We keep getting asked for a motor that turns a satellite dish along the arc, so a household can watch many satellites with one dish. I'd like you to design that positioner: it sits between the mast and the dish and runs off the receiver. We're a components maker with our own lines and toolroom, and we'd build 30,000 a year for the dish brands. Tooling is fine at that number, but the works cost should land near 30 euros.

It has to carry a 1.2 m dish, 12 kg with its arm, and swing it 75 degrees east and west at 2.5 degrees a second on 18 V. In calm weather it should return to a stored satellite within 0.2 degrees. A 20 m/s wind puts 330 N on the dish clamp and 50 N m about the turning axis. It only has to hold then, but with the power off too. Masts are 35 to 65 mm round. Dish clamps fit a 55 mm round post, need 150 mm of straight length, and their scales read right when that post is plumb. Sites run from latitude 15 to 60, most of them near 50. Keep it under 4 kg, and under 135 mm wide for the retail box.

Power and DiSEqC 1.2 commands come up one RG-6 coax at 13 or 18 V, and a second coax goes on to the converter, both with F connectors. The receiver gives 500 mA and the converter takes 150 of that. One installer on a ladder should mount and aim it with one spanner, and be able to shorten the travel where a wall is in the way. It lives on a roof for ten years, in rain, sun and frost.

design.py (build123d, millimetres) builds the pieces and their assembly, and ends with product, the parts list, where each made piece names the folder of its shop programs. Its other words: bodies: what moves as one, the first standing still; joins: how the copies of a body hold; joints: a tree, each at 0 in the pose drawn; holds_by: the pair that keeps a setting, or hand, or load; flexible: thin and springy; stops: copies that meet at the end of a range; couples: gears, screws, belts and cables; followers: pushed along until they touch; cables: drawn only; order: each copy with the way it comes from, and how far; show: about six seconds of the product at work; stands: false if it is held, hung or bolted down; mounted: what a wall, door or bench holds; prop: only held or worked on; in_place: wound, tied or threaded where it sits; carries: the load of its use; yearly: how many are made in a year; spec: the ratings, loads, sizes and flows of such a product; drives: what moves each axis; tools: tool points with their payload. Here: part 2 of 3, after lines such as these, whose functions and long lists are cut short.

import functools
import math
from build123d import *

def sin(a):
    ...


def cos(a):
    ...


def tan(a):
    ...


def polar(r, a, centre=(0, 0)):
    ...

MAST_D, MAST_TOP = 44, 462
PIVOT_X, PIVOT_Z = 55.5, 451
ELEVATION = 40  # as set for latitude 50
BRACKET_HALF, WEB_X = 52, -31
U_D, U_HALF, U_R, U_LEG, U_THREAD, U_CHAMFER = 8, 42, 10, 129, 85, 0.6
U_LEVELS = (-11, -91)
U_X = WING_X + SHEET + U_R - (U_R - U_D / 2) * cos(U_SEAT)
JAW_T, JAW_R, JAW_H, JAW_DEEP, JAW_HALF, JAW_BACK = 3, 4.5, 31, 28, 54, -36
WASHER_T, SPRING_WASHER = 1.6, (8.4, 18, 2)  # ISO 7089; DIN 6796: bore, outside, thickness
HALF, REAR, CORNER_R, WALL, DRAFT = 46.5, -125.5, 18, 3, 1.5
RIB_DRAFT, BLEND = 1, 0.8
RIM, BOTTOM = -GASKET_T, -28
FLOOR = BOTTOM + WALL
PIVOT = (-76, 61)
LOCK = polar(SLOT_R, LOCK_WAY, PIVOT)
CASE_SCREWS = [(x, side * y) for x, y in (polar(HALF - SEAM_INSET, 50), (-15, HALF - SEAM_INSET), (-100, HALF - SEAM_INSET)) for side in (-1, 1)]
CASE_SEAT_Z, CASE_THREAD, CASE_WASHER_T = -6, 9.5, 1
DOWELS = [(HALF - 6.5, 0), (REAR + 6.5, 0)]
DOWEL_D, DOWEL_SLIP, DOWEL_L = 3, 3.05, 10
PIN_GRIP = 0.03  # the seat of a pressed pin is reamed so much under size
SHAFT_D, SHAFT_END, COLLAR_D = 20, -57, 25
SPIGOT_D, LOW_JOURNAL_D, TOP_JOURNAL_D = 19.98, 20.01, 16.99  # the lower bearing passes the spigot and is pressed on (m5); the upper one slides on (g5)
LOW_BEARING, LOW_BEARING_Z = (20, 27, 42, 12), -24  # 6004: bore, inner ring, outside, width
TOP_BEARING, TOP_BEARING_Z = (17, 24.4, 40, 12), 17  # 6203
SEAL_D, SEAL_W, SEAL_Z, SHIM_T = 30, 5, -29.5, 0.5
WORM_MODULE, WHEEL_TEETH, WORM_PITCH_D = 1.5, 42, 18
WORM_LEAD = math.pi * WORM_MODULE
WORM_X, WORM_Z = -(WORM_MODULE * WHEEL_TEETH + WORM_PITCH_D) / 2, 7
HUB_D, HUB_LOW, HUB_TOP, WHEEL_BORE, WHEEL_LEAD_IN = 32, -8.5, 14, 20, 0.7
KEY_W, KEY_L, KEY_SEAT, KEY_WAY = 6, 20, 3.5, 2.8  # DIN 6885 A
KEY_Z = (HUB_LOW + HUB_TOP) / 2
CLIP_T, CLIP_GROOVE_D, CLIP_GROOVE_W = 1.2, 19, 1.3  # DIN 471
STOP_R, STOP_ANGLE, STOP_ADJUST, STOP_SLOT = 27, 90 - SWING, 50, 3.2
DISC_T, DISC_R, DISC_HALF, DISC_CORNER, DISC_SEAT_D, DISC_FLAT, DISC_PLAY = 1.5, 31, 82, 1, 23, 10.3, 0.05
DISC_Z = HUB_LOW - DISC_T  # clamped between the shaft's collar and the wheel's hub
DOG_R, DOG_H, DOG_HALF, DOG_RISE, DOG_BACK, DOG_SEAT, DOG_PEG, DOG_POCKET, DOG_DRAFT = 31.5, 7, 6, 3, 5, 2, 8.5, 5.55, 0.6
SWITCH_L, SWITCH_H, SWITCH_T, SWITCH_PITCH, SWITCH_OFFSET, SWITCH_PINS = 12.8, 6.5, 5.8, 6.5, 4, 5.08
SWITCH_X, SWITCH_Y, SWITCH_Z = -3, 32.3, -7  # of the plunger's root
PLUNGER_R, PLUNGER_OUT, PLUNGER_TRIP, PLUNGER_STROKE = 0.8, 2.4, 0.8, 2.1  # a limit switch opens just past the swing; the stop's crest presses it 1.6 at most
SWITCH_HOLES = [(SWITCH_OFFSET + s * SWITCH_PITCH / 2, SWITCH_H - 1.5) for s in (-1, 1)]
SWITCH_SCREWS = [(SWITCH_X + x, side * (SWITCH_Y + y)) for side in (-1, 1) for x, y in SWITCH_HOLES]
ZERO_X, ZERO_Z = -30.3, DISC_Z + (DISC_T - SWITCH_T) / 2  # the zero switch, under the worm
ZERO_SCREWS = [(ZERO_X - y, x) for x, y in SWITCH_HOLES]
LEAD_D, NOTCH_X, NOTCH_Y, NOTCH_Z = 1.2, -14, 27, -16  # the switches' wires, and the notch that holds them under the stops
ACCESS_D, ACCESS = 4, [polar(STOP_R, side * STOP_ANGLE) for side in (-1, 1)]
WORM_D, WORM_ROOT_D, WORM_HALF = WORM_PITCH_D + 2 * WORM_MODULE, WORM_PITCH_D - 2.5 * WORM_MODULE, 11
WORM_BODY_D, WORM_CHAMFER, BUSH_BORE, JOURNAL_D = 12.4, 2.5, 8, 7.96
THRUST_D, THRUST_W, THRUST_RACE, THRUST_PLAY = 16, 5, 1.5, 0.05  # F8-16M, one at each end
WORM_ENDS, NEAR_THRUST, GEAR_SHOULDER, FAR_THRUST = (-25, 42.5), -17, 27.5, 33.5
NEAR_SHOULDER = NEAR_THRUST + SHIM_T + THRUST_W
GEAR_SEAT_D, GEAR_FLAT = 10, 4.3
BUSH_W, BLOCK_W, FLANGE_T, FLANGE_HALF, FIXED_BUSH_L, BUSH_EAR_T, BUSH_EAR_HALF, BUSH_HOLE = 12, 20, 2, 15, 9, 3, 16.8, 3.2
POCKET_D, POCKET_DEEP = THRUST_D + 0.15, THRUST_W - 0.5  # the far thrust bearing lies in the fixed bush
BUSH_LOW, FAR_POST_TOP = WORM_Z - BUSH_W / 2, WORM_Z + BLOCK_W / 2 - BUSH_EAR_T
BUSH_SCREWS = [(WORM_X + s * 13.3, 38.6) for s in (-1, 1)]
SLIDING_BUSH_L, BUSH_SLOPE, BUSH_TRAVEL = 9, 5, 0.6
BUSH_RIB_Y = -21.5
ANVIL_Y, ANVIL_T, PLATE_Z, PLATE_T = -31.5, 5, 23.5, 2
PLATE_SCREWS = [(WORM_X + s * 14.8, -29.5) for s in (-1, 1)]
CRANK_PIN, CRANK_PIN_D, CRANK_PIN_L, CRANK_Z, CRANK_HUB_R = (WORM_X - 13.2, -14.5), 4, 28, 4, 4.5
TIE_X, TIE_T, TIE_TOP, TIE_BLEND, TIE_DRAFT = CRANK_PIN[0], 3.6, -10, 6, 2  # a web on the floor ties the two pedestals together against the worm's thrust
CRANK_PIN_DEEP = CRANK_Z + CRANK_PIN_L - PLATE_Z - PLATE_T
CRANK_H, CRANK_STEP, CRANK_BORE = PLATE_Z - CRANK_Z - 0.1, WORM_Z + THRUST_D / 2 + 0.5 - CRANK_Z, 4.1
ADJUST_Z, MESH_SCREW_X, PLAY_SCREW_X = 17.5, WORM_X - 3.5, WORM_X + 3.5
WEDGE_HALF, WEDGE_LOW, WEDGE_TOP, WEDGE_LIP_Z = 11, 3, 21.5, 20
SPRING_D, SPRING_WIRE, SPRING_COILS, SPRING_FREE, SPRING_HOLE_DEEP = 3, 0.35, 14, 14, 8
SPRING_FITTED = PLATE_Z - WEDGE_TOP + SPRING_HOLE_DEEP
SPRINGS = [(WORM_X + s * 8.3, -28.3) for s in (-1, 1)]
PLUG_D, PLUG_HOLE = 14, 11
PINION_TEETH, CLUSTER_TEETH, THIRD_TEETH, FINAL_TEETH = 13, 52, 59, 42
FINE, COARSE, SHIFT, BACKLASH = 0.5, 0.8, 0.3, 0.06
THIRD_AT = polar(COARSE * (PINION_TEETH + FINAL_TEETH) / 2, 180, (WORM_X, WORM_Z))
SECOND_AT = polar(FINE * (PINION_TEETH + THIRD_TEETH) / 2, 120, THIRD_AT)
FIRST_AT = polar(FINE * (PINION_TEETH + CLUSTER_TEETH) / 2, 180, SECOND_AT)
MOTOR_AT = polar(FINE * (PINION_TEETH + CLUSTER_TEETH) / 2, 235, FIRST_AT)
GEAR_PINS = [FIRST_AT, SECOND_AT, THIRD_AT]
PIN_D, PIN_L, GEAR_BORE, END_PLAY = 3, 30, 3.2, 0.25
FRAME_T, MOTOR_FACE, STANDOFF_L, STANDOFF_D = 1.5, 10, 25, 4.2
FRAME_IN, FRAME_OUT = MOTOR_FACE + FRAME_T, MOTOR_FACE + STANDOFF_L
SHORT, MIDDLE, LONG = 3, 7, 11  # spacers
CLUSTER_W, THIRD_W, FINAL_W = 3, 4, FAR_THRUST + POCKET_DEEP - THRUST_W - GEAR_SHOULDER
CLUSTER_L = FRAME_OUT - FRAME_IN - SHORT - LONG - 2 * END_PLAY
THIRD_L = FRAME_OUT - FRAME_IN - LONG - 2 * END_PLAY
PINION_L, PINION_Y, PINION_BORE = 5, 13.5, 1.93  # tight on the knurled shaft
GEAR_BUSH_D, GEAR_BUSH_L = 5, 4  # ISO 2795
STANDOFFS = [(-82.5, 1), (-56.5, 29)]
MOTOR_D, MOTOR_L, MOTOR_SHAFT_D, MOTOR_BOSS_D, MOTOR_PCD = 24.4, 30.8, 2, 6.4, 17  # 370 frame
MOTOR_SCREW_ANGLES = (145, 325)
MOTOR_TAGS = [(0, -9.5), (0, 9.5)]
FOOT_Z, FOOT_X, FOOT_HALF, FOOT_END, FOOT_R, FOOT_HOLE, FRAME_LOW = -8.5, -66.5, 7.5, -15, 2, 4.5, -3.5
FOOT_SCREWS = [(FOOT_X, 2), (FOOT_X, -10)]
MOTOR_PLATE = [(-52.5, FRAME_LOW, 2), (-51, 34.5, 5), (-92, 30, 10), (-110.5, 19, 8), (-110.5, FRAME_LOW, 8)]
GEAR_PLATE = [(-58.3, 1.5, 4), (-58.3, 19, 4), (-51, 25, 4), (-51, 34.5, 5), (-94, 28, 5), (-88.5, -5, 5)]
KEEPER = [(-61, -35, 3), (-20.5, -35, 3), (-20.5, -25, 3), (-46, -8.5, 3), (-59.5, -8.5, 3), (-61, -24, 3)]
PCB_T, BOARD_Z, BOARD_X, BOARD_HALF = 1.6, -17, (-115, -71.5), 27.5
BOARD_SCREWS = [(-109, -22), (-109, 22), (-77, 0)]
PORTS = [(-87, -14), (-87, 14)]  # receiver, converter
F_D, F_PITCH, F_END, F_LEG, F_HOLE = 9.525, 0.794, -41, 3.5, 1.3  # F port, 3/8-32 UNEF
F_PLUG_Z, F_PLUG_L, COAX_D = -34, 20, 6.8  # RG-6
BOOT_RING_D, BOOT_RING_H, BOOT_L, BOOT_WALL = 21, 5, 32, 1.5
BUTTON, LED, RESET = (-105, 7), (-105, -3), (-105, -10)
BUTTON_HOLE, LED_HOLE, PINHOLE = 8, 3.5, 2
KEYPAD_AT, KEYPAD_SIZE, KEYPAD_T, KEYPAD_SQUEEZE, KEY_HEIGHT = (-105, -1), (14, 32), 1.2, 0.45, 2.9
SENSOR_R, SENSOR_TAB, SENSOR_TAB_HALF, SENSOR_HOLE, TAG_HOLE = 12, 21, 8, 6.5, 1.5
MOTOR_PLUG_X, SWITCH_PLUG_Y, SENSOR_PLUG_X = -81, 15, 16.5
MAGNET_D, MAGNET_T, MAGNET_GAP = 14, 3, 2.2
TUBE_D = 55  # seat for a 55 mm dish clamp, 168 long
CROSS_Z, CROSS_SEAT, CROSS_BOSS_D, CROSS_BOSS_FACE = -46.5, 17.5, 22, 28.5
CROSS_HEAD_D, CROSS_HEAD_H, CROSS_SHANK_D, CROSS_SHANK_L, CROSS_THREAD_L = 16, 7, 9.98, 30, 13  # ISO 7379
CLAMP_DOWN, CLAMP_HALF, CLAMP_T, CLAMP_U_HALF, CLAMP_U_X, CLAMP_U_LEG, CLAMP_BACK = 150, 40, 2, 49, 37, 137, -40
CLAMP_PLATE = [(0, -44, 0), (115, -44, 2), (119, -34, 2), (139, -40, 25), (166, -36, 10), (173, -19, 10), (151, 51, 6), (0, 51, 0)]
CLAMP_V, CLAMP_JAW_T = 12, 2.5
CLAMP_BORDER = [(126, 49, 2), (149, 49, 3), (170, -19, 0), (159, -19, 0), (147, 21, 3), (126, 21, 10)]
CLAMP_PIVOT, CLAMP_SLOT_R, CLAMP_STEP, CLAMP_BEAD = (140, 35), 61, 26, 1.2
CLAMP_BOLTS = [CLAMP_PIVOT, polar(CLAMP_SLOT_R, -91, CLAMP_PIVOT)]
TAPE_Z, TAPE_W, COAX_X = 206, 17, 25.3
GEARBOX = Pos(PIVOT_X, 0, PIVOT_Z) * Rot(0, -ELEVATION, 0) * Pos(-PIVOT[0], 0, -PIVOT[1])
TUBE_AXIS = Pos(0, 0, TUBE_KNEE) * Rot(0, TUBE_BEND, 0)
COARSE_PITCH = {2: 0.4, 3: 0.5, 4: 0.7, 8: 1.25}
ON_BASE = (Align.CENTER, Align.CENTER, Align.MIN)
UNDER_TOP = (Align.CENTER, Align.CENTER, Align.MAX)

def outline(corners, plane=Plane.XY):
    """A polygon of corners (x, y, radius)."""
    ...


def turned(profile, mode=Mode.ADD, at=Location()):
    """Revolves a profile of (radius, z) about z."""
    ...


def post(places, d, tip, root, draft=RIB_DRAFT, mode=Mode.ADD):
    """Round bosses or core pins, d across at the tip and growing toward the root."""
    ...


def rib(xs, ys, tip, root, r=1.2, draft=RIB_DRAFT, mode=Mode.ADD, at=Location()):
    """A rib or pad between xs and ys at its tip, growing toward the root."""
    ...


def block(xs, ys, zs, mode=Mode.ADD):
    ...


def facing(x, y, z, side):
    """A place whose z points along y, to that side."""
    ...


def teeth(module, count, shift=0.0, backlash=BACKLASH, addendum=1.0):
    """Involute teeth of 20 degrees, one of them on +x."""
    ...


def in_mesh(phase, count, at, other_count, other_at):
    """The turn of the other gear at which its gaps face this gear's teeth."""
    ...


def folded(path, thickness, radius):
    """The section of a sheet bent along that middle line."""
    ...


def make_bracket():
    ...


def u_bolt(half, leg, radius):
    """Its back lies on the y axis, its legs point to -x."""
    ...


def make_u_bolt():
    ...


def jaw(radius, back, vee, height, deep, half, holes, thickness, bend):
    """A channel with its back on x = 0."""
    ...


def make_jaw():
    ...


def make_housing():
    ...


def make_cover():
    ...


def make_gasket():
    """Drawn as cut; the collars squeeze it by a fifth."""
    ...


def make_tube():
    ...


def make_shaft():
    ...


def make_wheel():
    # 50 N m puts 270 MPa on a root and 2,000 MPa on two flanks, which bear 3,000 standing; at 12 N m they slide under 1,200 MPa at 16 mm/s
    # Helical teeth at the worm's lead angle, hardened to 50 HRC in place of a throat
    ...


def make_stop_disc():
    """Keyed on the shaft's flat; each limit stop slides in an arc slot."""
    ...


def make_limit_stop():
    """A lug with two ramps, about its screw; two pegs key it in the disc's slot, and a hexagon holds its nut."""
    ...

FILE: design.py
# ---------------------------------------------------------------- worm and its adjusters
def worm_profile():
    """(radius, z) of the turned blank; z is the gearbox's y."""
    journal, body, seat, tip = JOURNAL_D / 2, WORM_BODY_D / 2, GEAR_SEAT_D / 2 - 0.01, WORM_D / 2
    (near, far), seat_end = WORM_ENDS, GEAR_SHOULDER + FINAL_W - 0.3
    return [(journal - 0.5, near), (journal, near + 0.5), (journal, NEAR_SHOULDER), (body, NEAR_SHOULDER), (body, -WORM_HALF), (tip, WORM_CHAMFER - WORM_HALF), (tip, WORM_HALF - WORM_CHAMFER), (body, WORM_HALF),
            (body, GEAR_SHOULDER), (seat, GEAR_SHOULDER), (seat, seat_end - 0.5), (seat - 0.5, seat_end), (journal, seat_end), (journal, far - 0.5), (journal - 0.5, far)]


def worm_gap(r):
    """Width of the thread's groove at that radius."""
    return WORM_LEAD / 2 + 2 * (r - WORM_PITCH_D / 2) * tan(20)


def make_worm():
    root, out = WORM_ROOT_D / 2, WORM_D / 2 + 0.3
    groove = outline([(root, -worm_gap(root) / 2, 0), (out, -worm_gap(out) / 2, 0), (out, worm_gap(out) / 2, 0), (root, worm_gap(root) / 2, 0)], Plane.XZ)
    one_turn = Solid.sweep(groove, Wire([Edge.make_helix(WORM_LEAD, WORM_LEAD, WORM_PITCH_D / 2)]), is_frenet=True)
    with BuildPart() as worm:
        turned([(0, WORM_ENDS[0]), *worm_profile(), (0, WORM_ENDS[1])], at=Rot(0, 0, 90))
        for k in range(-3, 3):
            add(one_turn.moved(Pos(0, 0, k * WORM_LEAD)), mode=Mode.SUBTRACT)
        block((GEAR_FLAT, WORM_D), (-WORM_D, WORM_D), (GEAR_SHOULDER, FAR_THRUST), Mode.SUBTRACT)
    return worm.part


def d_bore(d=GEAR_SEAT_D, flat=GEAR_FLAT + 0.03):
    with BuildSketch() as bore:
        Circle(d / 2)
        with Locations((flat, 0)):
            Rectangle(d, d, align=(Align.MIN, Align.CENTER), mode=Mode.SUBTRACT)
    return bore.sketch.face()


def make_worm_gear():
    with BuildPart() as gear:
        extrude(teeth(COARSE, FINAL_TEETH, -SHIFT), FINAL_W)
        extrude(d_bore(), FINAL_W, mode=Mode.SUBTRACT)
    return gear.part


def fixed_bush_outlines():
    """The body with its two ears and the thrust flange, and the same without the flange."""
    top, half, hung = BLOCK_W / 2, BLOCK_W / 2 - 0.02, (Align.CENTER, Align.MIN)
    with BuildSketch() as body:
        Circle(half)
        with Locations((0, -top)):
            Rectangle(2 * half, top, align=hung)
            Rectangle(2 * BUSH_EAR_HALF, BUSH_EAR_T, align=hung)
    with BuildSketch() as flange:
        add(body.sketch)
        add(outline([(-FLANGE_HALF, -top, 0), (FLANGE_HALF, -top, 0), (FLANGE_HALF, BUSH_W / 2, 1), (-FLANGE_HALF, BUSH_W / 2, 1)]))
    return flange.sketch.face(), body.sketch.face()


def make_fixed_bush():
    """A pillow block along z, with a pocket for the thrust bearing; its -y is the gearbox's up."""
    half = BLOCK_W / 2
    flange, body = fixed_bush_outlines()
    with BuildPart() as bush:
        extrude(flange, FLANGE_T)
        extrude(body, FIXED_BUSH_L)
        Cylinder(BUSH_BORE / 2, FIXED_BUSH_L, align=ON_BASE, mode=Mode.SUBTRACT)
        Cylinder(POCKET_D / 2, POCKET_DEEP, align=ON_BASE, mode=Mode.SUBTRACT)
        for x, y in BUSH_SCREWS:
            with Locations(facing(x - WORM_X, -half, y - FAR_THRUST, -1)):
                Cylinder(BUSH_HOLE / 2, BUSH_EAR_T, align=UNDER_TOP, mode=Mode.SUBTRACT)
    return bush.part


def bush_end(z):
    """The y of the sliding bush's sloping end at that height."""
    return NEAR_THRUST - SLIDING_BUSH_L + (z - WORM_Z) * tan(BUSH_SLOPE)


def anvil_face(z):
    return ANVIL_Y + (PLATE_Z - z) * tan(RIB_DRAFT)


def sliding_bush_outline():
    """A square with a horn that reaches up to the keeper plate."""
    half, horn = BUSH_W / 2, PLATE_Z - WORM_Z - 0.1
    return outline([(-half, -half, 0.5), (half, -half, 0.5), (half, horn, 0.5), (1, horn, 0.5), (1, half, 1), (-half, half, 0.5)])


def bush_slope():
    return Plane((0, 0, SLIDING_BUSH_L), z_dir=(0, sin(BUSH_SLOPE), cos(BUSH_SLOPE)))


def make_sliding_bush():
    """Along z from its thrust face to the slope that the wedge bears on."""
    with BuildPart() as bush:
        extrude(sliding_bush_outline(), SLIDING_BUSH_L + 2)
        split(bisect_by=bush_slope(), keep=Keep.BOTTOM)
        Cylinder(BUSH_BORE / 2, 2 * SLIDING_BUSH_L, align=ON_BASE, mode=Mode.SUBTRACT)
    return bush.part


def wedge_cores():
    """The notch for the mesh screw and the springs' holes."""
    with BuildPart() as cores:
        rib((MESH_SCREW_X - 2.1, MESH_SCREW_X + 2.1), (-40, -20), ADJUST_Z - 4.5, WEDGE_TOP + 1, 1, 2)
        post(SPRINGS, SPRING_D + 0.2, WEDGE_TOP - SPRING_HOLE_DEEP, WEDGE_TOP + 1, 2)
    return cores.part


def make_wedge():
    """Takes up the worm's end play; the M3 screw lifts it by a bevel."""
    with BuildPart() as wedge:
        levels = []
        for z in (WEDGE_LOW, WEDGE_TOP):
            half = WEDGE_HALF - (WEDGE_TOP - z) * tan(RIB_DRAFT)
            levels.append(outline([(WORM_X - half, anvil_face(z), 0.6), (WORM_X + half, anvil_face(z), 0.6), (WORM_X + half, bush_end(z), 0.6), (WORM_X - half, bush_end(z), 0.6)], Plane.XY.offset(z)))
        loft(levels, ruled=True)
        add(wedge_cores(), mode=Mode.SUBTRACT)
        back = anvil_face(WEDGE_LIP_Z)
        with BuildPart(mode=Mode.PRIVATE) as lifter:
            extrude(outline([(back - 1, WEDGE_LIP_Z + 1, 0), (back - 1, 0, 0), (back + 2.8, 0, 0), (back + 2.6, WEDGE_LIP_Z - 2.6, 0)], Plane.YZ), 60, both=True)
            rib((PLAY_SCREW_X - 1.7, PLAY_SCREW_X + 1.7), (-40, -20), WEDGE_TOP, 0, 1, 1.5, Mode.INTERSECT)
        add(lifter.part, mode=Mode.SUBTRACT)
    return wedge.part


def make_spring():
    with BuildPart() as spring:
        Cylinder(SPRING_D / 2, SPRING_FITTED, align=ON_BASE)
        Cylinder(SPRING_D / 2 - SPRING_WIRE, SPRING_FITTED, align=ON_BASE, mode=Mode.SUBTRACT)
    return spring.part


def bell_crank_outlines():
    """About its pin: the hub with its nose, and the same with the arm that passes over the worm."""
    nose, reach, face = WORM_X - BUSH_W / 2 - CRANK_PIN[0], BUSH_RIB_Y - CRANK_PIN[1], NEAR_THRUST - CRANK_PIN[1]
    with BuildSketch() as lower:
        Circle(CRANK_HUB_R)
        add(outline([(-2, -2, 0), (1.5, reach - 2, 1), (nose, reach - 2, 1.2), (nose, reach + 1.7, 1.2), (3, reach + 4, 0), (3, -2, 0)]))
    with BuildSketch() as upper:
        add(lower.sketch)
        add(outline([(2, face, 0), (nose + 5, face, 1), (nose + 5, 1.5, 1), (2, 3, 0)]))
    return lower.sketch.face(), upper.sketch.face()


def make_bell_crank():
    """The mesh screw presses the arm, and the nose shifts the sliding bush toward the wheel."""
    lower, upper = bell_crank_outlines()
    with BuildPart() as crank:
        extrude(lower, CRANK_H)
        extrude(Plane.XY.offset(CRANK_STEP) * upper, CRANK_H - CRANK_STEP)
        Cylinder(CRANK_BORE / 2, CRANK_H, align=ON_BASE, mode=Mode.SUBTRACT)
    return crank.part


def plate_holes():
    """Holes (place, diameter) of the keeper plate, the motor plate and the gear plate."""
    keeper = [(p, 3.4) for p in PLATE_SCREWS] + [(CRANK_PIN, CRANK_PIN_D + 0.1)]
    motor = [(MOTOR_AT, MOTOR_BOSS_D + 0.1)] + [(polar(MOTOR_PCD / 2, a, MOTOR_AT), 3.2) for a in MOTOR_SCREW_ANGLES] + [(p, STANDOFF_D) for p in STANDOFFS]
    gear = [(p, PIN_D + 0.1) for p in GEAR_PINS] + [(p, 3.2) for p in STANDOFFS]
    return keeper, motor, gear


def pierce(holes, thickness):
    for place, d in holes:
        with Locations(place):
            Cylinder(d / 2, thickness, align=ON_BASE, mode=Mode.SUBTRACT)


def make_keeper_plate():
    with BuildPart() as plate:
        extrude(outline(KEEPER), PLATE_T)
        pierce(plate_holes()[0], PLATE_T)
    return plate.part


# ---------------------------------------------------------------- motor module
def make_motor_plate():
    """Its x and y are the gearbox's x and z; the foot folds to the motor's side."""
    foot_y = FOOT_Z + FRAME_T / 2
    with BuildPart() as plate:
        extrude(outline(MOTOR_PLATE), FRAME_T)
        section = folded([(FRAME_LOW, FRAME_T / 2), (foot_y, FRAME_T / 2), (foot_y, FRAME_IN - FOOT_END)], FRAME_T, FRAME_T)
        extrude(Plane.YZ.offset(FOOT_X) * section, FOOT_HALF, both=True)
        fillet(plate.edges().filter_by(Axis.Y).group_by(Axis.Z)[-1], FOOT_R)
        pierce(plate_holes()[1] + [(p, PIN_D - PIN_GRIP) for p in GEAR_PINS], FRAME_T)
        for x, y in FOOT_SCREWS:
            with Locations(facing(x, foot_y, FRAME_IN - y, 1)):
                Cylinder(FOOT_HOLE / 2, 2 * FRAME_T, mode=Mode.SUBTRACT)
    return plate.part


def make_gear_plate():
    with BuildPart() as plate:
        extrude(outline(GEAR_PLATE), FRAME_T)
        pierce(plate_holes()[2], FRAME_T)
    return plate.part


def make_motor_pinion():
    with BuildPart() as pinion:
        extrude(teeth(FINE, PINION_TEETH, SHIFT), PINION_L)
        Cylinder(PINION_BORE / 2, PINION_L, align=ON_BASE, mode=Mode.SUBTRACT)
    return pinion.part


def make_cluster_gear():
    with BuildPart() as gear:
        extrude(teeth(FINE, CLUSTER_TEETH, -SHIFT), CLUSTER_W)
        turned([(3.4, 0), (10.5, 0), (10.3, 1.2), (3.6, 1.2)], Mode.SUBTRACT)
        extrude(Plane.XY.offset(CLUSTER_W) * teeth(FINE, PINION_TEETH, SHIFT), CLUSTER_L - CLUSTER_W)
        Cylinder(GEAR_BORE / 2, CLUSTER_L, align=ON_BASE, mode=Mode.SUBTRACT)
    return gear.part


def make_third_gear():
    with BuildPart() as gear:
        extrude(teeth(FINE, THIRD_TEETH, -SHIFT), THIRD_W)
        extrude(Plane.XY.offset(THIRD_W) * teeth(COARSE, PINION_TEETH, SHIFT), THIRD_L - THIRD_W)
        Cylinder(GEAR_BUSH_D / 2, THIRD_L, align=ON_BASE, mode=Mode.SUBTRACT)
    return gear.part


def make_motor_case():
    """Front face on z = 0, shaft toward +z."""
    with BuildPart() as case:
        Cylinder(MOTOR_D / 2, MOTOR_L, align=UNDER_TOP)
        fillet(case.edges().sort_by(Axis.Z)[-1], 1)
        Cylinder(MOTOR_BOSS_D / 2, FRAME_T, align=ON_BASE)
        with Locations((0, 0, -MOTOR_L)):
            Cylinder(3, PCB_T, align=UNDER_TOP)
            with Locations(*MOTOR_TAGS):
                Cylinder(0.65, 3, align=UNDER_TOP)
        with Locations(*[polar(MOTOR_PCD / 2, -a) for a in MOTOR_SCREW_ANGLES]):
            Cylinder(1.5, 4, align=UNDER_TOP, mode=Mode.SUBTRACT)
        Cylinder(MOTOR_SHAFT_D / 2 + 0.02, 3 * MOTOR_L, mode=Mode.SUBTRACT)
    return case.part


def make_motor_shaft():
    with BuildPart() as shaft:
        turned([(0, 9), (MOTOR_SHAFT_D / 2 - 0.3, 9), (MOTOR_SHAFT_D / 2, 8.7), (MOTOR_SHAFT_D / 2, -MOTOR_L - 7.5), (0, -MOTOR_L - 7.5)])
    return shaft.part


def make_sensor_board():
    with BuildPart() as board:
        with BuildSketch():
            Circle(SENSOR_R)
            Rectangle(SENSOR_TAB, 2 * SENSOR_TAB_HALF, align=(Align.MIN, Align.CENTER))
        extrude(amount=PCB_T)
        fillet(board.edges().filter_by(Axis.Z), 1)
        pierce([((0, 0), SENSOR_HOLE)] + [(p, TAG_HOLE) for p in MOTOR_TAGS], PCB_T)
    return board.part


# ---------------------------------------------------------------- main board, controls and rubber
def port_pins():
    """The centre pin and the two earth legs of each F socket."""
    return [[(x, y), (x - F_LEG, y), (x + F_LEG, y)] for x, y in PORTS]


def make_main_board():
    with BuildPart() as board:
        with BuildSketch():
            with Locations((sum(BOARD_X) / 2, 0)):
                RectangleRounded(BOARD_X[1] - BOARD_X[0], 2 * BOARD_HALF, 2)
        extrude(amount=PCB_T)
        pierce([(p, 3.2) for p in BOARD_SCREWS] + [(p, F_HOLE) for pins in port_pins() for p in pins], PCB_T)
    return board.part


def make_button_cover():
    """A translucent mat with push button, LED window and a skin over the reset pinhole; drawn as moulded, its rim is squeezed by a tenth between board and floor."""
    (x, y), (wide, long), height = KEYPAD_AT, KEYPAD_SIZE, BOARD_Z - FLOOR
    with BuildPart() as mat:
        rib((x - wide / 2, x + wide / 2), (y - long / 2, y + long / 2), -KEYPAD_SQUEEZE, height + KEYPAD_SQUEEZE, 2.5)
        for floor, mouth in ((KEYPAD_T, height + 1), (0, -1)):
            rib((x - wide / 2 + 1.5, x + wide / 2 - 1.5), (y - long / 2 + 1.5, y + long / 2 - 1.5), floor, mouth, 1, mode=Mode.SUBTRACT)
        turned([(0, 0), (BUTTON_HOLE / 2 - 0.2, 0), (BUTTON_HOLE / 2 - 0.3, -4.2), (BUTTON_HOLE / 2 - 1.1, -5), (0, -5)], at=Pos(*BUTTON))
        post([LED], LED_HOLE - 0.2, -WALL, 0)
        post([BUTTON, RESET], 3, height - KEY_HEIGHT, KEYPAD_T, 3)
    return mat.part


def make_adjuster_seal():
    """Head on z = 0, with a bead behind the cover's wall."""
    r = PLUG_HOLE / 2
    with BuildPart() as plug:
        turned([(0, 1.3), (PLUG_D / 2 - 0.8, 1.3), (PLUG_D / 2, 0.6), (PLUG_D / 2, 0), (r + 0.35, 0), (r + 0.35, -WALL), (r + 0.75, -WALL - 0.3), (r - 0.3, -WALL - 1.8), (r - 1.4, -WALL - 1.8), (r - 1.6, -0.3), (0, -0.3)])
    return plug.part


def boot_bore():
    return [(BOOT_RING_D / 2 - 0.1, 0), (BOOT_RING_D / 2 - 0.2, -6), (7.2, -14), (5.2, -26), (COAX_D / 2 - 0.1, -29), (COAX_D / 2 - 0.2, -BOOT_L)]


def make_boot():
    """Mouth on z = 0; it grips the housing's flange and the cable."""
    inner = boot_bore()
    with BuildPart() as boot:
        turned(inner + [(r + BOOT_WALL, z - (0.5 if 0 < k < 5 else 0)) for k, (r, z) in enumerate(inner)][::-1])
    return boot.part


# ---------------------------------------------------------------- bought parts
def hexagon(across, low, high, mode=Mode.ADD):
    with BuildSketch(Plane.XY.offset(low)) as sketch:
        RegularPolygon(across / 2, 6, major_radius=False)
    extrude(sketch.sketch, high - low, mode=mode)


def chamfered_hexagon(across, height):
    hexagon(across, 0, height)
    r, edge = across / 2, across * 0.062
    turned([(0, 0), (r, 0), (r * 1.16, edge), (r * 1.16, height - edge), (r, height), (0, height)], Mode.INTERSECT)


def shank(d, length):
    tip = min(0.12 * d, 0.6)
    turned([(0, 0), (d / 2, 0), (d / 2, tip - length), (d / 2 - tip, -length), (0, -length)])


def hex_bolt(length):
    """ISO 4017 M8"""
    with BuildPart() as bolt:
        chamfered_hexagon(13, 5.3)
        shank(8, length)
    return bolt.part


def cap_screw(length):
    """ISO 4762 M4"""
    d, head, key = 4, 7, 3
    with BuildPart() as screw:
        turned([(0, 0), (head / 2, 0), (head / 2, 0.9 * d), (0.45 * head, d), (0, d)])
        hexagon(key, 0.45 * d, d, Mode.SUBTRACT)
        shank(d, length)
    return screw.part


def make_cross_bolt():
    """ISO 7379 shoulder screw"""
    head, shoulder, end = CROSS_HEAD_D / 2, CROSS_SHANK_D / 2, -CROSS_SHANK_L
    with BuildPart() as screw:
        turned([(0, CROSS_HEAD_H), (head - 0.7, CROSS_HEAD_H), (head, CROSS_HEAD_H - 0.7), (head, 0), (shoulder, 0), (shoulder, end + 0.4), (shoulder - 0.4, end), (0, end)])
        hexagon(5, CROSS_HEAD_H - 4, CROSS_HEAD_H, Mode.SUBTRACT)
        shank(8, CROSS_SHANK_L + CROSS_THREAD_L)
    return screw.part


def pan_screw(d, length, button=False):
    """ISO 7045, or with a button head ISO 7380"""
    head, height = (5.7, 1.65) if button else {2: (4, 1.6), 3: (5.6, 2.4)}[d]
    with BuildPart() as screw:
        turned([(0, 0), (head / 2, 0), (head / 2, (0.15 if button else 0.45) * height), (0.29 * head, height), (0, height)])
        if button:
            hexagon(2, 0.5, height, Mode.SUBTRACT)
        else:
            with Locations((0, 0, height), Pos(0, 0, height) * Rot(0, 0, 90)):
                Box(0.5 * head, 0.2 * d, height, mode=Mode.SUBTRACT)
        shank(d, length)
    return screw.part


def set_screw(d, length):
    """ISO 4026"""
    with BuildPart() as screw:
        shank(d, length)
        hexagon(d / 2, -0.6 * d, 0, Mode.SUBTRACT)
    return screw.part


def nut(d, across, height):
    with BuildPart() as body:
        chamfered_hexagon(across, height)
        Cylinder(d / 2, height, align=ON_BASE, mode=Mode.SUBTRACT)
    return body.part


def flange_nut():
    """DIN 6923 M8"""
    with BuildPart() as body:
        add(nut(8, 13, 8))
        turned([(4.5, 0), (8.95, 0), (8.95, 1.2), (6, 2.5), (4.5, 2.5)])
    return body.part


def lock_nut():
    """ISO 10511 M3"""
    with BuildPart() as body:
        add(nut(3, 5.5, 2.4))
        turned([(1.5, 2.4), (2.6, 2.4), (2.6, 3.6), (2.2, 4), (1.5, 4)])
    return body.part


def ring(bore, outside, height):
    with BuildPart() as body:
        Cylinder(outside / 2, height, align=ON_BASE)
        Cylinder(bore / 2, height, align=ON_BASE, mode=Mode.SUBTRACT)
    return body.part


def dowel(d, length):
    """ISO 2338"""
    with BuildPart() as pin:
        Cylinder(d / 2, length, align=ON_BASE)
        chamfer(pin.edges().filter_by(GeomType.CIRCLE), 0.1 * d)
    return pin.part


def bearing_rings(bore, middle, outside, width):
    return ring(bore, middle, width), ring(middle + 0.1, outside, width)


def thrust_rings():
    """A ball thrust bearing: the shaft washer on z = 0 with the caged balls, and the housing washer."""
    bore, outside, face = BUSH_BORE / 2, THRUST_D / 2, THRUST_W - THRUST_RACE
    with BuildPart() as turning:
        turned([(bore, 0), (outside - 0.1, 0), (outside - 0.1, THRUST_RACE), (outside - 0.5, THRUST_RACE), (outside - 0.5, face - THRUST_PLAY), (bore + 0.5, face - THRUST_PLAY), (bore + 0.5, THRUST_RACE), (bore, THRUST_RACE)])
    with BuildPart() as standing:
        turned([(bore + 0.1, face), (outside, face), (outside, THRUST_W), (bore + 0.1, THRUST_W)])
    return turning.part, standing.part


def make_lip_seal():
    r = SPIGOT_D / 2
    with BuildPart() as seal:
        turned([(r + 0.6, 0), (SEAL_D / 2, 0), (SEAL_D / 2, SEAL_W), (SEAL_D / 2 - 1.2, SEAL_W), (SEAL_D / 2 - 1.2, 1.2), (r + 1.8, 1.2), (r + 1.5, 4.2), (r + 0.5, 4.2), (r, 3.4), (r, 3)])
    return seal.part


def make_key():
    with BuildPart() as key:
        with BuildSketch(Plane.YZ):
            SlotOverall(KEY_L, KEY_W, rotation=90)
        extrude(amount=KEY_W)
    return key.part


def make_circlip():
    with BuildPart() as clip:
        with BuildSketch():
            with Locations((0.5, 0)):
                Circle(11.7)
            with Locations((-11.3, -2.9), (-11.3, 2.9)):
                Circle(2.1)
                Circle(1, mode=Mode.SUBTRACT)
            Circle(CLIP_GROOVE_D / 2, mode=Mode.SUBTRACT)
            Rectangle(15, 1.6, align=(Align.MAX, Align.CENTER), mode=Mode.SUBTRACT)
        extrude(amount=CLIP_T)
    return clip.part


def make_switch_case():
    """A subminiature snap switch on its side; the plunger comes out of y = 0."""
    with BuildPart() as case:
        block((SWITCH_OFFSET - SWITCH_L / 2, SWITCH_OFFSET + SWITCH_L / 2), (0, SWITCH_H), (-SWITCH_T / 2, SWITCH_T / 2))
        with Locations(*[(SWITCH_OFFSET + k * SWITCH_PINS, SWITCH_H + 1.5) for k in (-1, 0, 1)]):
            Box(0.9, 3, 0.5)
        with Locations(*SWITCH_HOLES):
            Cylinder(1.05, SWITCH_T, mode=Mode.SUBTRACT)
        block((-0.85, 0.85), (0, 1 + PLUNGER_STROKE), (-1.5, 1.5), Mode.SUBTRACT)
    return case.part


def make_switch_plunger():
    with BuildPart() as plunger:
        with BuildSketch():
            with Locations((0, (1 - PLUNGER_OUT) / 2)):
                SlotOverall(1 + PLUNGER_OUT, 2 * PLUNGER_R, rotation=90)
        extrude(amount=1.45, both=True)
    return plunger.part


def make_f_socket():
    """Its flange lies on z = 0, the floor; the board sits on its body."""
    height = BOARD_Z - FLOOR
    with BuildPart() as socket:
        hexagon(11, 0, 2.5)
        Cylinder(4.7, height, align=ON_BASE)
        shank(F_D, FLOOR - F_END)
        with Locations((0, 0, height), (-F_LEG, 0, height), (F_LEG, 0, height)):
            Cylinder(0.55, 3, align=ON_BASE)
        with Locations((0, 0, F_END - FLOOR)):
            Cylinder(0.6, 8, align=ON_BASE, mode=Mode.SUBTRACT)
    return socket.part


def make_f_plug():
    with BuildPart() as plug:
        hexagon(11, -8, 0)
        Cylinder(4.6, F_PLUG_L, align=UNDER_TOP)
        Cylinder(F_D / 2, F_PLUG_Z - F_END, align=UNDER_TOP, mode=Mode.SUBTRACT)
    return plug.part


def make_blanking_plug():
    r = ACCESS_D / 2
    with BuildPart() as plug:
        turned([(0, -1.2), (r + 1.2, -1.2), (r + 1.2, 0), (r + 0.25, 0), (r + 0.25, WALL), (r + 0.55, WALL + 0.2), (r - 0.3, WALL + 1.6), (0, WALL + 1.6)])
    return plug.part


# ---------------------------------------------------------------- what the positioner stands on and carries
def make_mast_cap():
    with BuildPart() as cap:
        turned([(0, 4), (12, 3.6), (MAST_D / 2 - 1, 2.5), (MAST_D / 2, 1.5), (MAST_D / 2, 0), (MAST_D / 2 - 1.96, 0), (MAST_D / 2 - 1.96, -12), (MAST_D / 2 - 4, -12), (MAST_D / 2 - 4, 1), (0, 2)])
    return cap.part


def make_tape():
    with BuildPart() as tape:
        for grown, mode in ((0.3, Mode.ADD), (0, Mode.SUBTRACT)):
            reach, r = COAX_X + COAX_D / 2 + 0.2 + grown, MAST_D / 2 + grown
            with BuildSketch():
                with BuildLine():
                    back = CenterArc((0, 0), r, 55, 250)
                    Polyline(back @ 1, (reach, -COAX_D - grown), (reach, COAX_D + grown), back @ 0)
                make_face()
            extrude(amount=TAPE_W, mode=mode)
    return tape.part


def make_dish_bracket():
    """The dish's elevation bracket: a channel with a V for the tube."""
    y, apex = CLAMP_HALF - CLAMP_T / 2, (TUBE_D + CLAMP_T) / 2 / cos(CLAMP_V)
    corner = apex - y * tan(CLAMP_V)
    path = [(180, -y), (corner, -y), (apex, 0), (corner, y), (180, y)]
    slots = [Location((CLAMP_U_X + 11 * cos(15), k * CLAMP_STEP + 11 * sin(15)), 15) for k in (-1, 0, 1)]
    arc = Edge.make_circle(CLAMP_SLOT_R, start_angle=-117, end_angle=-70).moved(Pos(*CLAMP_PIVOT))
    with BuildPart() as bracket:
        extrude(Plane.XY * folded(path, CLAMP_T, 2), 60, both=True)
        extrude(outline(CLAMP_PLATE, Plane.XZ), 60, both=True, mode=Mode.INTERSECT)
        for side in (-1, 1):
            with BuildSketch(Plane.XZ.offset(side * CLAMP_HALF)):  # stiffening beads
                with Locations(*slots):
                    SlotCenterToCenter(22, 18)
                SlotArc(arc, 20)
                add(outline(CLAMP_BORDER))
                with Locations((98, 47)):
                    SlotOverall(66, 4)
                with Locations((66, -40)):
                    SlotOverall(92, 4)
            extrude(amount=side * CLAMP_BEAD)
        with BuildSketch(Plane.XZ):
            with Locations(*slots):
                SlotCenterToCenter(22, 9)
            SlotArc(arc, 9)
            with Locations(CLAMP_PIVOT):
                Circle(4.2)
            with Locations((82, -29)):
                Circle(3.3)
        extrude(amount=60, both=True, mode=Mode.SUBTRACT)
    return bracket.part


def make_dish_u_bolt():
    return u_bolt(CLAMP_U_HALF, CLAMP_U_LEG, 6)


def make_dish_jaw():
    return jaw(TUBE_D / 2, CLAMP_BACK, 30, 22, 21, CLAMP_U_HALF + 9, CLAMP_U_HALF, CLAMP_JAW_T, CLAMP_JAW_T)


if __name__ == "__main__":
    def inside(x=0, y=0, z=0):
        return GEARBOX * Pos(x, y, z)

    def across(at, y, turn=0, side=1):
        """A place in the gearbox on an axis that runs across it."""
        return GEARBOX * facing(at[0], y, at[1], side) * Rot(0, 0, turn)

    worm_at = (WORM_X, WORM_Z)
    third_turn = in_mesh(0, FINAL_TEETH, worm_at, PINION_TEETH, THIRD_AT)
    second_turn = in_mesh(third_turn, THIRD_TEETH, THIRD_AT, PINION_TEETH, SECOND_AT)
    first_turn = in_mesh(second_turn, CLUSTER_TEETH, SECOND_AT, PINION_TEETH, FIRST_AT)
    motor_turn = in_mesh(first_turn, CLUSTER_TEETH, FIRST_AT, PINION_TEETH, MOTOR_AT)
    motor_back = MOTOR_FACE - MOTOR_L
    backward, flipped = Rot(0, -90, 0), Rot(180, 0, 0)
    legs = [(y, PIVOT_Z + z) for z in U_LEVELS for y in (-U_HALF, U_HALF)]
    stops = [GEARBOX * Rot(0, 0, side * STOP_ANGLE) * Pos(STOP_R, 0, HUB_LOW) for side in (-1, 1)]
    switches = [inside(SWITCH_X, side * SWITCH_Y, SWITCH_Z + SWITCH_T / 2) * Rot(90 - 90 * side, 0, 0) for side in (-1, 1)]
    zero_switch = inside(ZERO_X, 0, ZERO_Z + SWITCH_T / 2) * Rot(0, 0, 90)
    thrusts = [across(worm_at, GEAR_SHOULDER + FINAL_W), across(worm_at, NEAR_SHOULDER, side=-1)]
    cheek_out = BRACKET_HALF + SPRING_WASHER[2]
    clamp = GEARBOX * TUBE_AXIS * Pos(0, 0, -CLAMP_DOWN)
    dish_bolts = [clamp * facing(x, side * (CLAMP_HALF + CLAMP_BEAD), z, side) for x, z in CLAMP_BOLTS for side in (-1, 1)]
    seal_y = -HALF + ADJUST_Z * tan(DRAFT)
    play_tip = anvil_face(WEDGE_LIP_Z) + WEDGE_LIP_Z - ADJUST_Z - 1.25

    u_bolts, jaws, m8_nut, m8_washer, m8_bolt = make_u_bolt(), make_jaw(), nut(8, 13, 6.8), ring(8.4, 16, WASHER_T), hex_bolt(16)
    low_inner, low_outer = bearing_rings(*LOW_BEARING)
    top_inner, top_outer = bearing_rings(*TOP_BEARING)
    thrust_turning, thrust_standing = thrust_rings()
    cluster, limit_stop, spring, boot = make_cluster_gear(), make_limit_stop(), make_spring(), make_boot()
    switch_case, switch_plunger, f_socket, f_plug = make_switch_case(), make_switch_plunger(), make_f_socket(), make_f_plug()
    m3x6, m3x8, m4x8, m4x14 = pan_screw(3, 6), pan_screw(3, 8), cap_screw(8), cap_screw(14)
    spacer = {length: ring(3.2, 5, length) for length in (SHORT, MIDDLE, LONG)}

    assembly = Compound(children=[
        Location((0, 0, 0)) * ring(MAST_D - 4, MAST_D, MAST_TOP),  # Mast-1
        Location((0, 0, MAST_TOP)) * make_mast_cap(),  # Mast cap-1
        Location((0, 0, TAPE_Z)) * make_tape(),  # Tape-1
        Location((PIVOT_X, 0, PIVOT_Z)) * make_bracket(),  # Bracket-1
        *[Location((PIVOT_X + U_X, 0, PIVOT_Z + z)) * u_bolts for z in U_LEVELS],  # U-bolt
        *[Location((JAW_BACK, 0, PIVOT_Z + z)) * jaws for z in U_LEVELS],  # Jaw
        *[Pos(JAW_BACK, y, z) * backward * flange_nut() for y, z in legs],  # Jaw nut
        GEARBOX * make_housing(),  # Housing-1
        GEARBOX * make_cover(),  # Cover-1
        inside(z=RIM) * make_gasket(),  # Gasket-1
        *[across(at, side * BRACKET_HALF, side=side) * ring(*SPRING_WASHER) for at in (PIVOT, LOCK) for side in (-1, 1)],  # Cheek washer
        *[across(PIVOT, side * cheek_out, side=side) * m8_bolt for side in (-1, 1)],  # Pivot bolt
        *[across(LOCK, side * cheek_out, side=side) * m8_bolt for side in (-1, 1)],  # Lock bolt

        *[inside(x, y, CASE_SEAT_Z) * flipped * ring(4.1, 7, CASE_WASHER_T) for x, y in CASE_SCREWS],  # Sealing washer
        *[inside(x, y, CASE_SEAT_Z - CASE_WASHER_T) * flipped * m4x14 for x, y in CASE_SCREWS],  # Case screw
        *[inside(x, y, RIM - DOWEL_L / 2) * dowel(DOWEL_D, DOWEL_L) for x, y in DOWELS],  # Case dowel
        across((WORM_X, ADJUST_Z), seal_y, side=-1) * Rot(-DRAFT, 0, 0) * make_adjuster_seal(),  # Adjuster seal-1
        *[inside(x, y, BOTTOM) * make_blanking_plug() for x, y in ACCESS],  # Blanking plug
        inside(z=SEAL_Z) * make_lip_seal(),  # Lip seal-1
        inside(z=LOW_BEARING_Z) * low_outer,  # Lower bearing outer-1
        inside(z=LOW_BEARING_Z) * low_inner,  # Lower bearing inner-1
        inside(z=TOP_BEARING_Z) * top_outer,  # Upper bearing outer-1
        inside(z=TOP_BEARING_Z) * top_inner,  # Upper bearing inner-1
        inside(z=TOP_BEARING_Z + TOP_BEARING[3]) * ring(28.1, 39.8, SHIM_T),  # Shim-1
        GEARBOX * make_shaft(),  # Output shaft-1
        inside(SHAFT_D / 2 - KEY_SEAT, 0, KEY_Z) * make_key(),  # Key-1
        inside(z=DISC_Z) * make_stop_disc(),  # Stop disc-1
        GEARBOX * make_wheel(),  # Worm wheel-1
        inside(z=HUB_TOP) * make_circlip(),  # Circlip-1
        *[place * limit_stop for place in stops],  # Limit stop
        *[place * Pos(0, 0, -DISC_T) * flipped * pan_screw(3, 8, button=True) for place in stops],  # Stop screw
        *[place * Pos(0, 0, DOG_SEAT) * Rot(0, 0, 30) * lock_nut() for place in stops],  # Stop nut
        GEARBOX * make_tube(),  # Tube-1
        across((0, CROSS_Z), CROSS_SEAT) * make_cross_bolt(),  # Cross bolt-1
        across((0, CROSS_Z), -CROSS_SEAT, side=-1) * m8_nut,  # Cross nut-1
        across(worm_at, 0) * make_worm(),  # Worm-1
        across(worm_at, GEAR_SHOULDER) * make_worm_gear(),  # Worm gear-1
        *[place * thrust_turning for place in thrusts],  # Thrust bearing inner
        *[place * thrust_standing for place in thrusts],  # Thrust bearing outer
        across(worm_at, NEAR_THRUST) * ring(8.1, 14, SHIM_T),  # Thrust washer-1
        across(worm_at, FAR_THRUST) * make_fixed_bush(),  # Fixed bush-1
        *[inside(x, y, FAR_POST_TOP + BUSH_EAR_T) * m3x8 for x, y in BUSH_SCREWS],  # Bush screw
        across(worm_at, NEAR_THRUST, side=-1) * make_sliding_bush(),  # Sliding bush-1
        GEARBOX * make_wedge(),  # Wedge-1
        *[inside(x, y, PLATE_Z - SPRING_FITTED) * spring for x, y in SPRINGS],  # Wedge spring
        inside(*CRANK_PIN, CRANK_Z - CRANK_PIN_DEEP) * dowel(CRANK_PIN_D, CRANK_PIN_L),  # Crank pin-1
        inside(*CRANK_PIN, CRANK_Z) * make_bell_crank(),  # Bell crank-1
        inside(z=PLATE_Z) * make_keeper_plate(),  # Keeper plate-1
        *[inside(x, y, PLATE_Z + PLATE_T) * m3x8 for x, y in PLATE_SCREWS],  # Keeper screw
        across((MESH_SCREW_X, ADJUST_Z), NEAR_THRUST - 20, side=-1) * set_screw(4, 20),  # Mesh screw-1
        across((PLAY_SCREW_X, ADJUST_Z), play_tip - 6, side=-1) * set_screw(3, 6),  # End play screw-1
        across((0, 0), FRAME_IN, side=-1) * make_motor_plate(),  # Motor plate-1
        across((0, 0), FRAME_OUT + FRAME_T, side=-1) * make_gear_plate(),  # Gear plate-1
        *[across(at, MOTOR_FACE) * ring(3, STANDOFF_D, STANDOFF_L) for at in STANDOFFS],  # Standoff
        *[across(at, FRAME_OUT + FRAME_T) * m3x6 for at in STANDOFFS],  # Frame screw
        *[across(at, MOTOR_FACE) * dowel(PIN_D, PIN_L) for at in GEAR_PINS],  # Gear pin
        across(FIRST_AT, FRAME_IN) * spacer[SHORT],  # Short spacer-1
        *[across(SECOND_AT, y) * spacer[MIDDLE] for y in (FRAME_IN, FRAME_OUT - MIDDLE)],  # Middle spacer
        *[across(at, y) * spacer[LONG] for at, y in ((THIRD_AT, FRAME_IN), (FIRST_AT, FRAME_OUT - LONG))],  # Long spacer
        across(FIRST_AT, FRAME_IN + SHORT + END_PLAY, first_turn) * cluster,  # Cluster gear-1
        across(SECOND_AT, FRAME_IN + MIDDLE + END_PLAY, second_turn) * cluster,  # Cluster gear-2
        across(THIRD_AT, FRAME_IN + LONG + END_PLAY, third_turn) * make_third_gear(),  # Third gear-1
        *[across(THIRD_AT, FRAME_IN + LONG + END_PLAY + y) * ring(PIN_D + 0.04, GEAR_BUSH_D + 0.04, GEAR_BUSH_L) for y in (0, THIRD_L - GEAR_BUSH_L)],  # Gear bush
        across(MOTOR_AT, MOTOR_FACE) * make_motor_case(),  # Motor case-1
        across(MOTOR_AT, MOTOR_FACE) * make_motor_shaft(),  # Motor shaft-1
        across(MOTOR_AT, PINION_Y, motor_turn) * make_motor_pinion(),  # Motor pinion-1
        *[across(polar(MOTOR_PCD / 2, a, MOTOR_AT), FRAME_IN) * pan_screw(3, 5, button=True) for a in MOTOR_SCREW_ANGLES],  # Motor screw
        across(MOTOR_AT, motor_back, side=-1) * make_sensor_board(),  # Sensor board-1
        across(MOTOR_AT, motor_back - PCB_T - MAGNET_GAP, side=-1) * ring(MOTOR_SHAFT_D - 0.03, MAGNET_D, MAGNET_T),  # Magnet-1
        *[inside(x, y, FOOT_Z + FRAME_T) * m4x8 for x, y in FOOT_SCREWS],  # Foot screw
        *[place * switch_case for place in (*switches, zero_switch)],  # Limit switch
        *[place * switch_plunger for place in (*switches, zero_switch * Pos(0, PLUNGER_TRIP, 0))],  # Switch plunger
        *[inside(x, y, z + SWITCH_T) * pan_screw(2, 10) for places, z in ((SWITCH_SCREWS, SWITCH_Z), (ZERO_SCREWS, ZERO_Z)) for x, y in places],  # Switch screw
        inside(z=BOARD_Z) * make_main_board(),  # Main board-1
        *[inside(x, y, BOARD_Z + PCB_T) * m3x6 for x, y in BOARD_SCREWS],  # Board screw
        inside(z=FLOOR) * make_button_cover(),  # Button cover-1
        *[inside(x, y, FLOOR) * f_socket for x, y in PORTS],  # F socket
        *[inside(x, y, BOTTOM) * flipped * nut(F_D, 11, 2.5) for x, y in PORTS],  # Socket nut
        *[inside(x, y, F_PLUG_Z) * f_plug for x, y in PORTS],  # F plug
        *[inside(x, y, BOTTOM) * boot for x, y in PORTS],  # Boot
        clamp * make_dish_bracket(),  # Dish bracket-1
        clamp * Pos(CLAMP_U_X - 0.45, 0, 0) * make_dish_u_bolt(),  # Dish U-bolt-1
        clamp * Pos(CLAMP_BACK, 0, 0) * make_dish_jaw(),  # Dish jaw-1
        *[clamp * Pos(CLAMP_BACK, y, 0) * backward * m8_nut for y in (-CLAMP_U_HALF, CLAMP_U_HALF)],  # Dish nut
        *[place * m8_washer for place in dish_bolts],  # Dish washer
        *[place * Pos(0, 0, WASHER_T) * m8_bolt for place in dish_bolts],  # Dish bolt
        *[place * Pos(0, 0, -CLAMP_BEAD - CLAMP_T) * flipped * m8_nut for place in dish_bolts],  # Dish bolt nut
    ])


# ---------------------------------------------------------------- the product
def spot(x, y, z):
    """A point of the gearbox in the product's frame."""
    return [round(v, 3) for v in (GEARBOX * Pos(x, y, z)).position]


def way(x, y, z):
    """A direction of the gearbox in the product's frame."""
    return [round(v, 5) for v in Vector(x, y, z).rotate(Axis.Y, -ELEVATION)]


def copies(name, count):
    return [f"{name}-{k + 1}" for k in range(count)]


def made(folder, material, finish):
    return {"folder": folder, "material": material, "finish": finish}


def put(what, source, travel=60, **more):
    return {"put": [what] if isinstance(what, str) else what, "from": source, "travel": travel, **more}


def gear_axis(name, body, at, y):
    return {"name": name, "type": "hinge", "on": "gearbox", "moves": body, "at": spot(at[0], y, at[1]), "axis": [0, 1, 0]}


def in_box(*points):
    return [["gearbox", spot(*p), way(*d)] for p, d in points]


def coax(port, bow):
    """From an F plug, in a drip loop, to the mast and down it."""
    (x, y), side = port, math.copysign(COAX_D / 2, port[1])
    return {"d": COAX_D, "finish": "white plastic", "through": [
        *in_box(((x, y, F_PLUG_Z - F_PLUG_L), (0, 0, -1)), ((x, y, BOTTOM - BOOT_L - 1), (0, 0, -1))),
        *[["gearbox" if k == 0 else "mast", p, d] for k, (p, d) in enumerate(bow)],
        ["mast", [COAX_X, side, TAPE_Z + TAPE_W], [0, 0, -1]], ["mast", [COAX_X, side, 10], [0, 0, -1]]]}


def over_web(y, layer=1):
    """Where a switch's wire crosses the web between the worm's pedestals."""
    return (TIE_X + 1, y, TIE_TOP + layer * LEAD_D), (1, 0, 0)


def switch_wire(side, tag):
    """From the main board's plug, over the web, round the bearing's boss and through its notch, to the first or last tag of a limit switch."""
    y, lane = SWITCH_PLUG_Y + side * (4 - tag), tag * LEAD_D / 2
    end = (SWITCH_X + SWITCH_OFFSET + tag * SWITCH_PINS, side * (SWITCH_Y + SWITCH_H + 2.2), SWITCH_Z + SWITCH_T / 2 - 0.3)
    points = [((BOARD_X[1], y, -13), (1, 0, 0)), over_web(y)]
    points += [((-44 + lane, 1, NOTCH_Z), (0, -1, 0)), ((-30 + lane, -15 + lane, NOTCH_Z), (1, -0.9, 0))] if side < 0 else []
    points += [((x, side * (NOTCH_Y - lane), NOTCH_Z), (1, 0, 0)) for x in (NOTCH_X - 2, NOTCH_X + 0.5)]
    points += [((end[0] + tag * 3, side * 35.5, -14), (0, side, 0.3)), (end, (-0.3 * tag, 0, 1))]
    return {"d": LEAD_D, "finish": "red plastic" if tag > 0 else "black plastic", "through": in_box(*points)}


def zero_wire(tag):
    """From the middle of the same plug to the first or last tag of the zero switch."""
    y, end = SWITCH_PLUG_Y + tag, (ZERO_X - SWITCH_H - 2.6, SWITCH_OFFSET + tag * SWITCH_PINS, ZERO_Z + SWITCH_T / 2)
    return {"d": LEAD_D, "finish": "blue plastic", "through": in_box(((BOARD_X[1], y, -13), (1, 0, 0)), over_web(y, 2), (end, (1, 0, 0)))}


UP, DOWN, NEAR, FAR, BACK = way(0, 0, 1), way(0, 0, -1), [0, -1, 0], [0, 1, 0], [-1, 0, 0]
GREY = "#7f8a96 paint"
MOTOR = "brushed DC motor, 370 frame, 17 V 4150 rpm 4 W, double shaft, knurled"
SWITCH = "sealed subminiature limit switch with a long-stroke pin plunger for cams, normally closed, 30 V 1 A"
THRUST = "miniature ball thrust bearing F8-16M, 8 x 16 x 5"
DISH_CLAMP = "elevation bracket with its M8 U-bolt, sold with the dish"
PATCH = "with a nylon locking patch"
F_THREAD, M8_THREAD = {"d": F_D, "pitch": F_PITCH}, {"d": 8, "pitch": COARSE_PITCH[8]}
TUBE_SEAT = list((GEARBOX * TUBE_AXIS * Pos(0, 0, -CLAMP_DOWN)).position)

product = {
    "name": "Satellite dish positioner",
    "yearly": 30000,
    "pieces": {
        "Bracket": made("bracket", "structural steel S355", GREY),
        "U-bolt": made("u_bolt", "bolt steel 23MnB4", "zinc steel"),
        "Jaw": made("jaw", "structural steel S355", "zinc steel"),
        "Housing": made("housing", "aluminium A380", GREY),
        "Cover": made("cover", "aluminium A380", GREY),
        "Gasket": made("gasket", "rubber EPDM", "black rubber"),
        "Tube": made("tube", "aluminium A356", GREY),
        "Output shaft": made("output_shaft", "steel C45", "zinc steel"),
        "Worm wheel": made("worm_wheel", "steel C45", "blackened steel"),
        "Stop disc": made("stop_disc", "aluminium 5052-H32", "aluminium"),
        "Limit stop": made("limit_stop", "acetal (POM)", "white plastic"),
        "Worm": made("worm", "steel C45", "blackened steel"),
        "Worm gear": made("worm_gear", "sintered steel", "blackened steel"),
        "Fixed bush": made("fixed_bush", "sintered bronze", "bronze"),
        "Sliding bush": made("sliding_bush", "sintered bronze", "bronze"),
        "Wedge": made("wedge", "zinc", "zinc"),
        "Wedge spring": made("wedge_spring", "stainless steel 304", "stainless steel"),
        "Bell crank": made("bell_crank", "sintered steel", "blackened steel"),
        "Keeper plate": made("keeper_plate", "galvanised steel DX51D", "zinc steel"),
        "Motor plate": made("motor_plate", "galvanised steel DX51D", "zinc steel"),
        "Gear plate": made("gear_plate", "galvanised steel DX51D", "zinc steel"),
        "Motor pinion": made("motor_pinion", "PA6", "black plastic"),
        "Cluster gear": made("cluster_gear", "acetal (POM)", "white plastic"),
        "Third gear": made("third_gear", "sintered steel", "blackened steel"),
        "Main board": made("main_board", "FR4", "green plastic"),
        "Sensor board": made("sensor_board", "FR4", "green plastic"),
        "Button cover": made("button_cover", "silicone", "light grey rubber"),
        "Adjuster seal": made("adjuster_seal", "silicone", "#d5dde6 rubber"),
        "Boot": made("boot", "rubber EPDM", "black rubber"),
        "Jaw nut": {"bought": "serrated flange lock nut DIN 6923 M8", "material": "steel", "finish": "zinc steel",
                    "threads": [{"male": False, **M8_THREAD, "from": [0, 0, 0], "to": [0, 0, 8]}]},
        "Cheek washer": {"bought": "conical washer DIN 6796 M8", "material": "spring steel", "finish": "zinc steel"},  # keeps the bolt's force while the paint settles; drawn flat
        "Pivot bolt": {"bought": f"ISO4017 M8x16 {PATCH}"},
        "Lock bolt": {"bought": f"ISO4017 M8x16 {PATCH}"},
        "Case screw": {"bought": f"ISO4762 M4x14 {PATCH}"},
        "Sealing washer": {"bought": f"aluminium sealing washer 4 x 7 x {CASE_WASHER_T}", "material": "aluminium 1050-H14", "finish": "aluminium"},
        "Case dowel": {"bought": f"ISO2338 {DOWEL_D}x{DOWEL_L}"},
        # At 25 N m the cross bolt squeezes the tube's slit socket on the shaft with 14 kN, which holds 53 N m; its fitted shoulder pins the joint beyond that
        "Cross bolt": {"bought": f"shoulder screw ISO 7379 10 h8 x {CROSS_SHANK_L}, M8, class 12.9, {PATCH}", "material": "steel", "finish": "zinc steel",
                       "threads": [{"male": True, **M8_THREAD, "from": [0, 0, -CROSS_SHANK_L], "to": [0, 0, -CROSS_SHANK_L - CROSS_THREAD_L]}]},
        "Cross nut": {"bought": "ISO4032 M8"},
        "Stop screw": {"bought": "ISO7380 M3x8"},
        "Stop nut": {"bought": "ISO10511 M3"},
        "Bush screw": {"bought": f"ISO7045 M3x8 {PATCH}"},
        "Keeper screw": {"bought": f"ISO7045 M3x8 {PATCH}"},
        "Frame screw": {"bought": f"ISO7045 M3x6 {PATCH}"},
        "Board screw": {"bought": f"ISO7045 M3x6 {PATCH}"},
        "Switch screw": {"bought": f"ISO7045 M2x10 {PATCH}"},
        "Motor screw": {"bought": f"ISO7380 M3x5 {PATCH}"},
        "Foot screw": {"bought": f"ISO4762 M4x8 {PATCH}"},
        "Mesh screw": {"bought": f"ISO4026 M4x20 {PATCH}"},
        "End play screw": {"bought": f"ISO4026 M3x6 {PATCH}"},
        "Crank pin": {"bought": f"ISO2338 {CRANK_PIN_D}x{CRANK_PIN_L}"},
        "Gear pin": {"bought": f"ISO2338 {PIN_D}x{PIN_L}"},
        "Standoff": {"bought": f"STANDOFF M3x{STANDOFF_L}"},
        "Lower bearing outer": {"bought": "BEARING 6004"},
        "Lower bearing inner": {"bought": "BEARING 6004"},
        "Upper bearing outer": {"bought": "BEARING 6203"},
        "Upper bearing inner": {"bought": "BEARING 6203"},
        "Thrust bearing inner": {"bought": THRUST, "material": "bearing steel 100Cr6", "finish": "steel"},
        "Thrust bearing outer": {"bought": THRUST, "material": "bearing steel 100Cr6", "finish": "steel"},
        "Shim": {"bought": f"shim ring DIN 988 28 x 40 x {SHIM_T}", "material": "spring steel", "finish": "steel"},  # picked in steps of 0.1 to take up the shaft's end play
        "Thrust washer": {"bought": f"shim ring DIN 988 8 x 14 x {SHIM_T}", "material": "spring steel", "finish": "steel"},  # picked likewise, so that the wedge starts in the middle of its travel
        "Key": {"bought": f"parallel key DIN 6885 A {KEY_W} x {KEY_W} x {KEY_L}", "material": "steel C45", "finish": "steel"},
        "Circlip": {"bought": "circlip DIN 471 20 x 1.2", "material": "spring steel", "finish": "blackened steel", "flexible": True},
        "Lip seal": {"bought": "shaft lip seal 20 x 30 x 5 NBR", "material": "rubber NBR", "finish": "black rubber", "grams": 4},
        "Blanking plug": {"bought": "barbed rubber blanking plug for a 4 mm hole in a 3 mm wall", "material": "rubber EPDM", "finish": "black rubber"},
        "Gear bush": {"bought": f"oil-filled bush ISO 2795 {PIN_D} x {GEAR_BUSH_D} x {GEAR_BUSH_L}", "material": "sintered bronze", "finish": "bronze"},
        "Short spacer": {"bought": f"nylon spacer 3.2 x 5 x {SHORT}", "material": "PA6", "finish": "white plastic"},
        "Middle spacer": {"bought": f"nylon spacer 3.2 x 5 x {MIDDLE}", "material": "PA6", "finish": "white plastic"},
        "Long spacer": {"bought": f"nylon spacer 3.2 x 5 x {LONG}", "material": "PA6", "finish": "white plastic"},
        "Motor case": {"bought": MOTOR, "material": "steel", "finish": "zinc steel", "grams": 50,
                       "threads": [{"male": False, "d": 3, "pitch": 0.5, "from": [*polar(MOTOR_PCD / 2, -a), 0], "to": [*polar(MOTOR_PCD / 2, -a), -4]} for a in MOTOR_SCREW_ANGLES]},
        "Motor shaft": {"bought": MOTOR, "material": "steel", "finish": "steel", "grams": 1.2},
        "Magnet": {"bought": "plastic-bonded ferrite encoder magnet 14 x 2 x 3, 4 poles, with a press-on hub", "material": "ferrite", "finish": "dark grey plastic", "grams": 2},
        "Limit switch": {"bought": SWITCH, "material": "PBT-GF30", "finish": "black plastic", "grams": 0.6},
        "Switch plunger": {"bought": SWITCH, "material": "acetal (POM)", "finish": "red plastic", "grams": 0.05},
        "F socket": {"bought": "F socket 75 ohm, bulkhead, for board mounting", "material": "brass", "finish": "nickel", "grams": 8,
                     "threads": [{"male": True, **F_THREAD, "from": [0, 0, 0], "to": [0, 0, F_END - FLOOR]}]},
        "Socket nut": {"bought": "F socket nut 3/8-32", "material": "brass", "finish": "nickel",
                       "threads": [{"male": False, **F_THREAD, "from": [0, 0, 0], "to": [0, 0, 2.5]}]},
        "F plug": {"bought": "F plug for RG-6 cable", "material": "brass", "finish": "nickel", "grams": 6,
                   "threads": [{"male": False, **F_THREAD, "from": [0, 0, 0], "to": [0, 0, F_END - F_PLUG_Z]}]},
        "Mast": {"bought": "galvanised steel mast 44 x 2", "material": "steel", "finish": "#8b9299 paint", "prop": True},
        "Mast cap": {"bought": "mast cap for 44 x 2 tube", "material": "HDPE", "finish": "black plastic", "prop": True},
        "Tape": {"bought": "PVC insulating tape", "material": "PVC", "finish": "#e3d8e0 plastic", "prop": True, "flexible": True},
        "Dish bracket": {"bought": DISH_CLAMP, "material": "steel", "finish": "zinc steel", "prop": True},
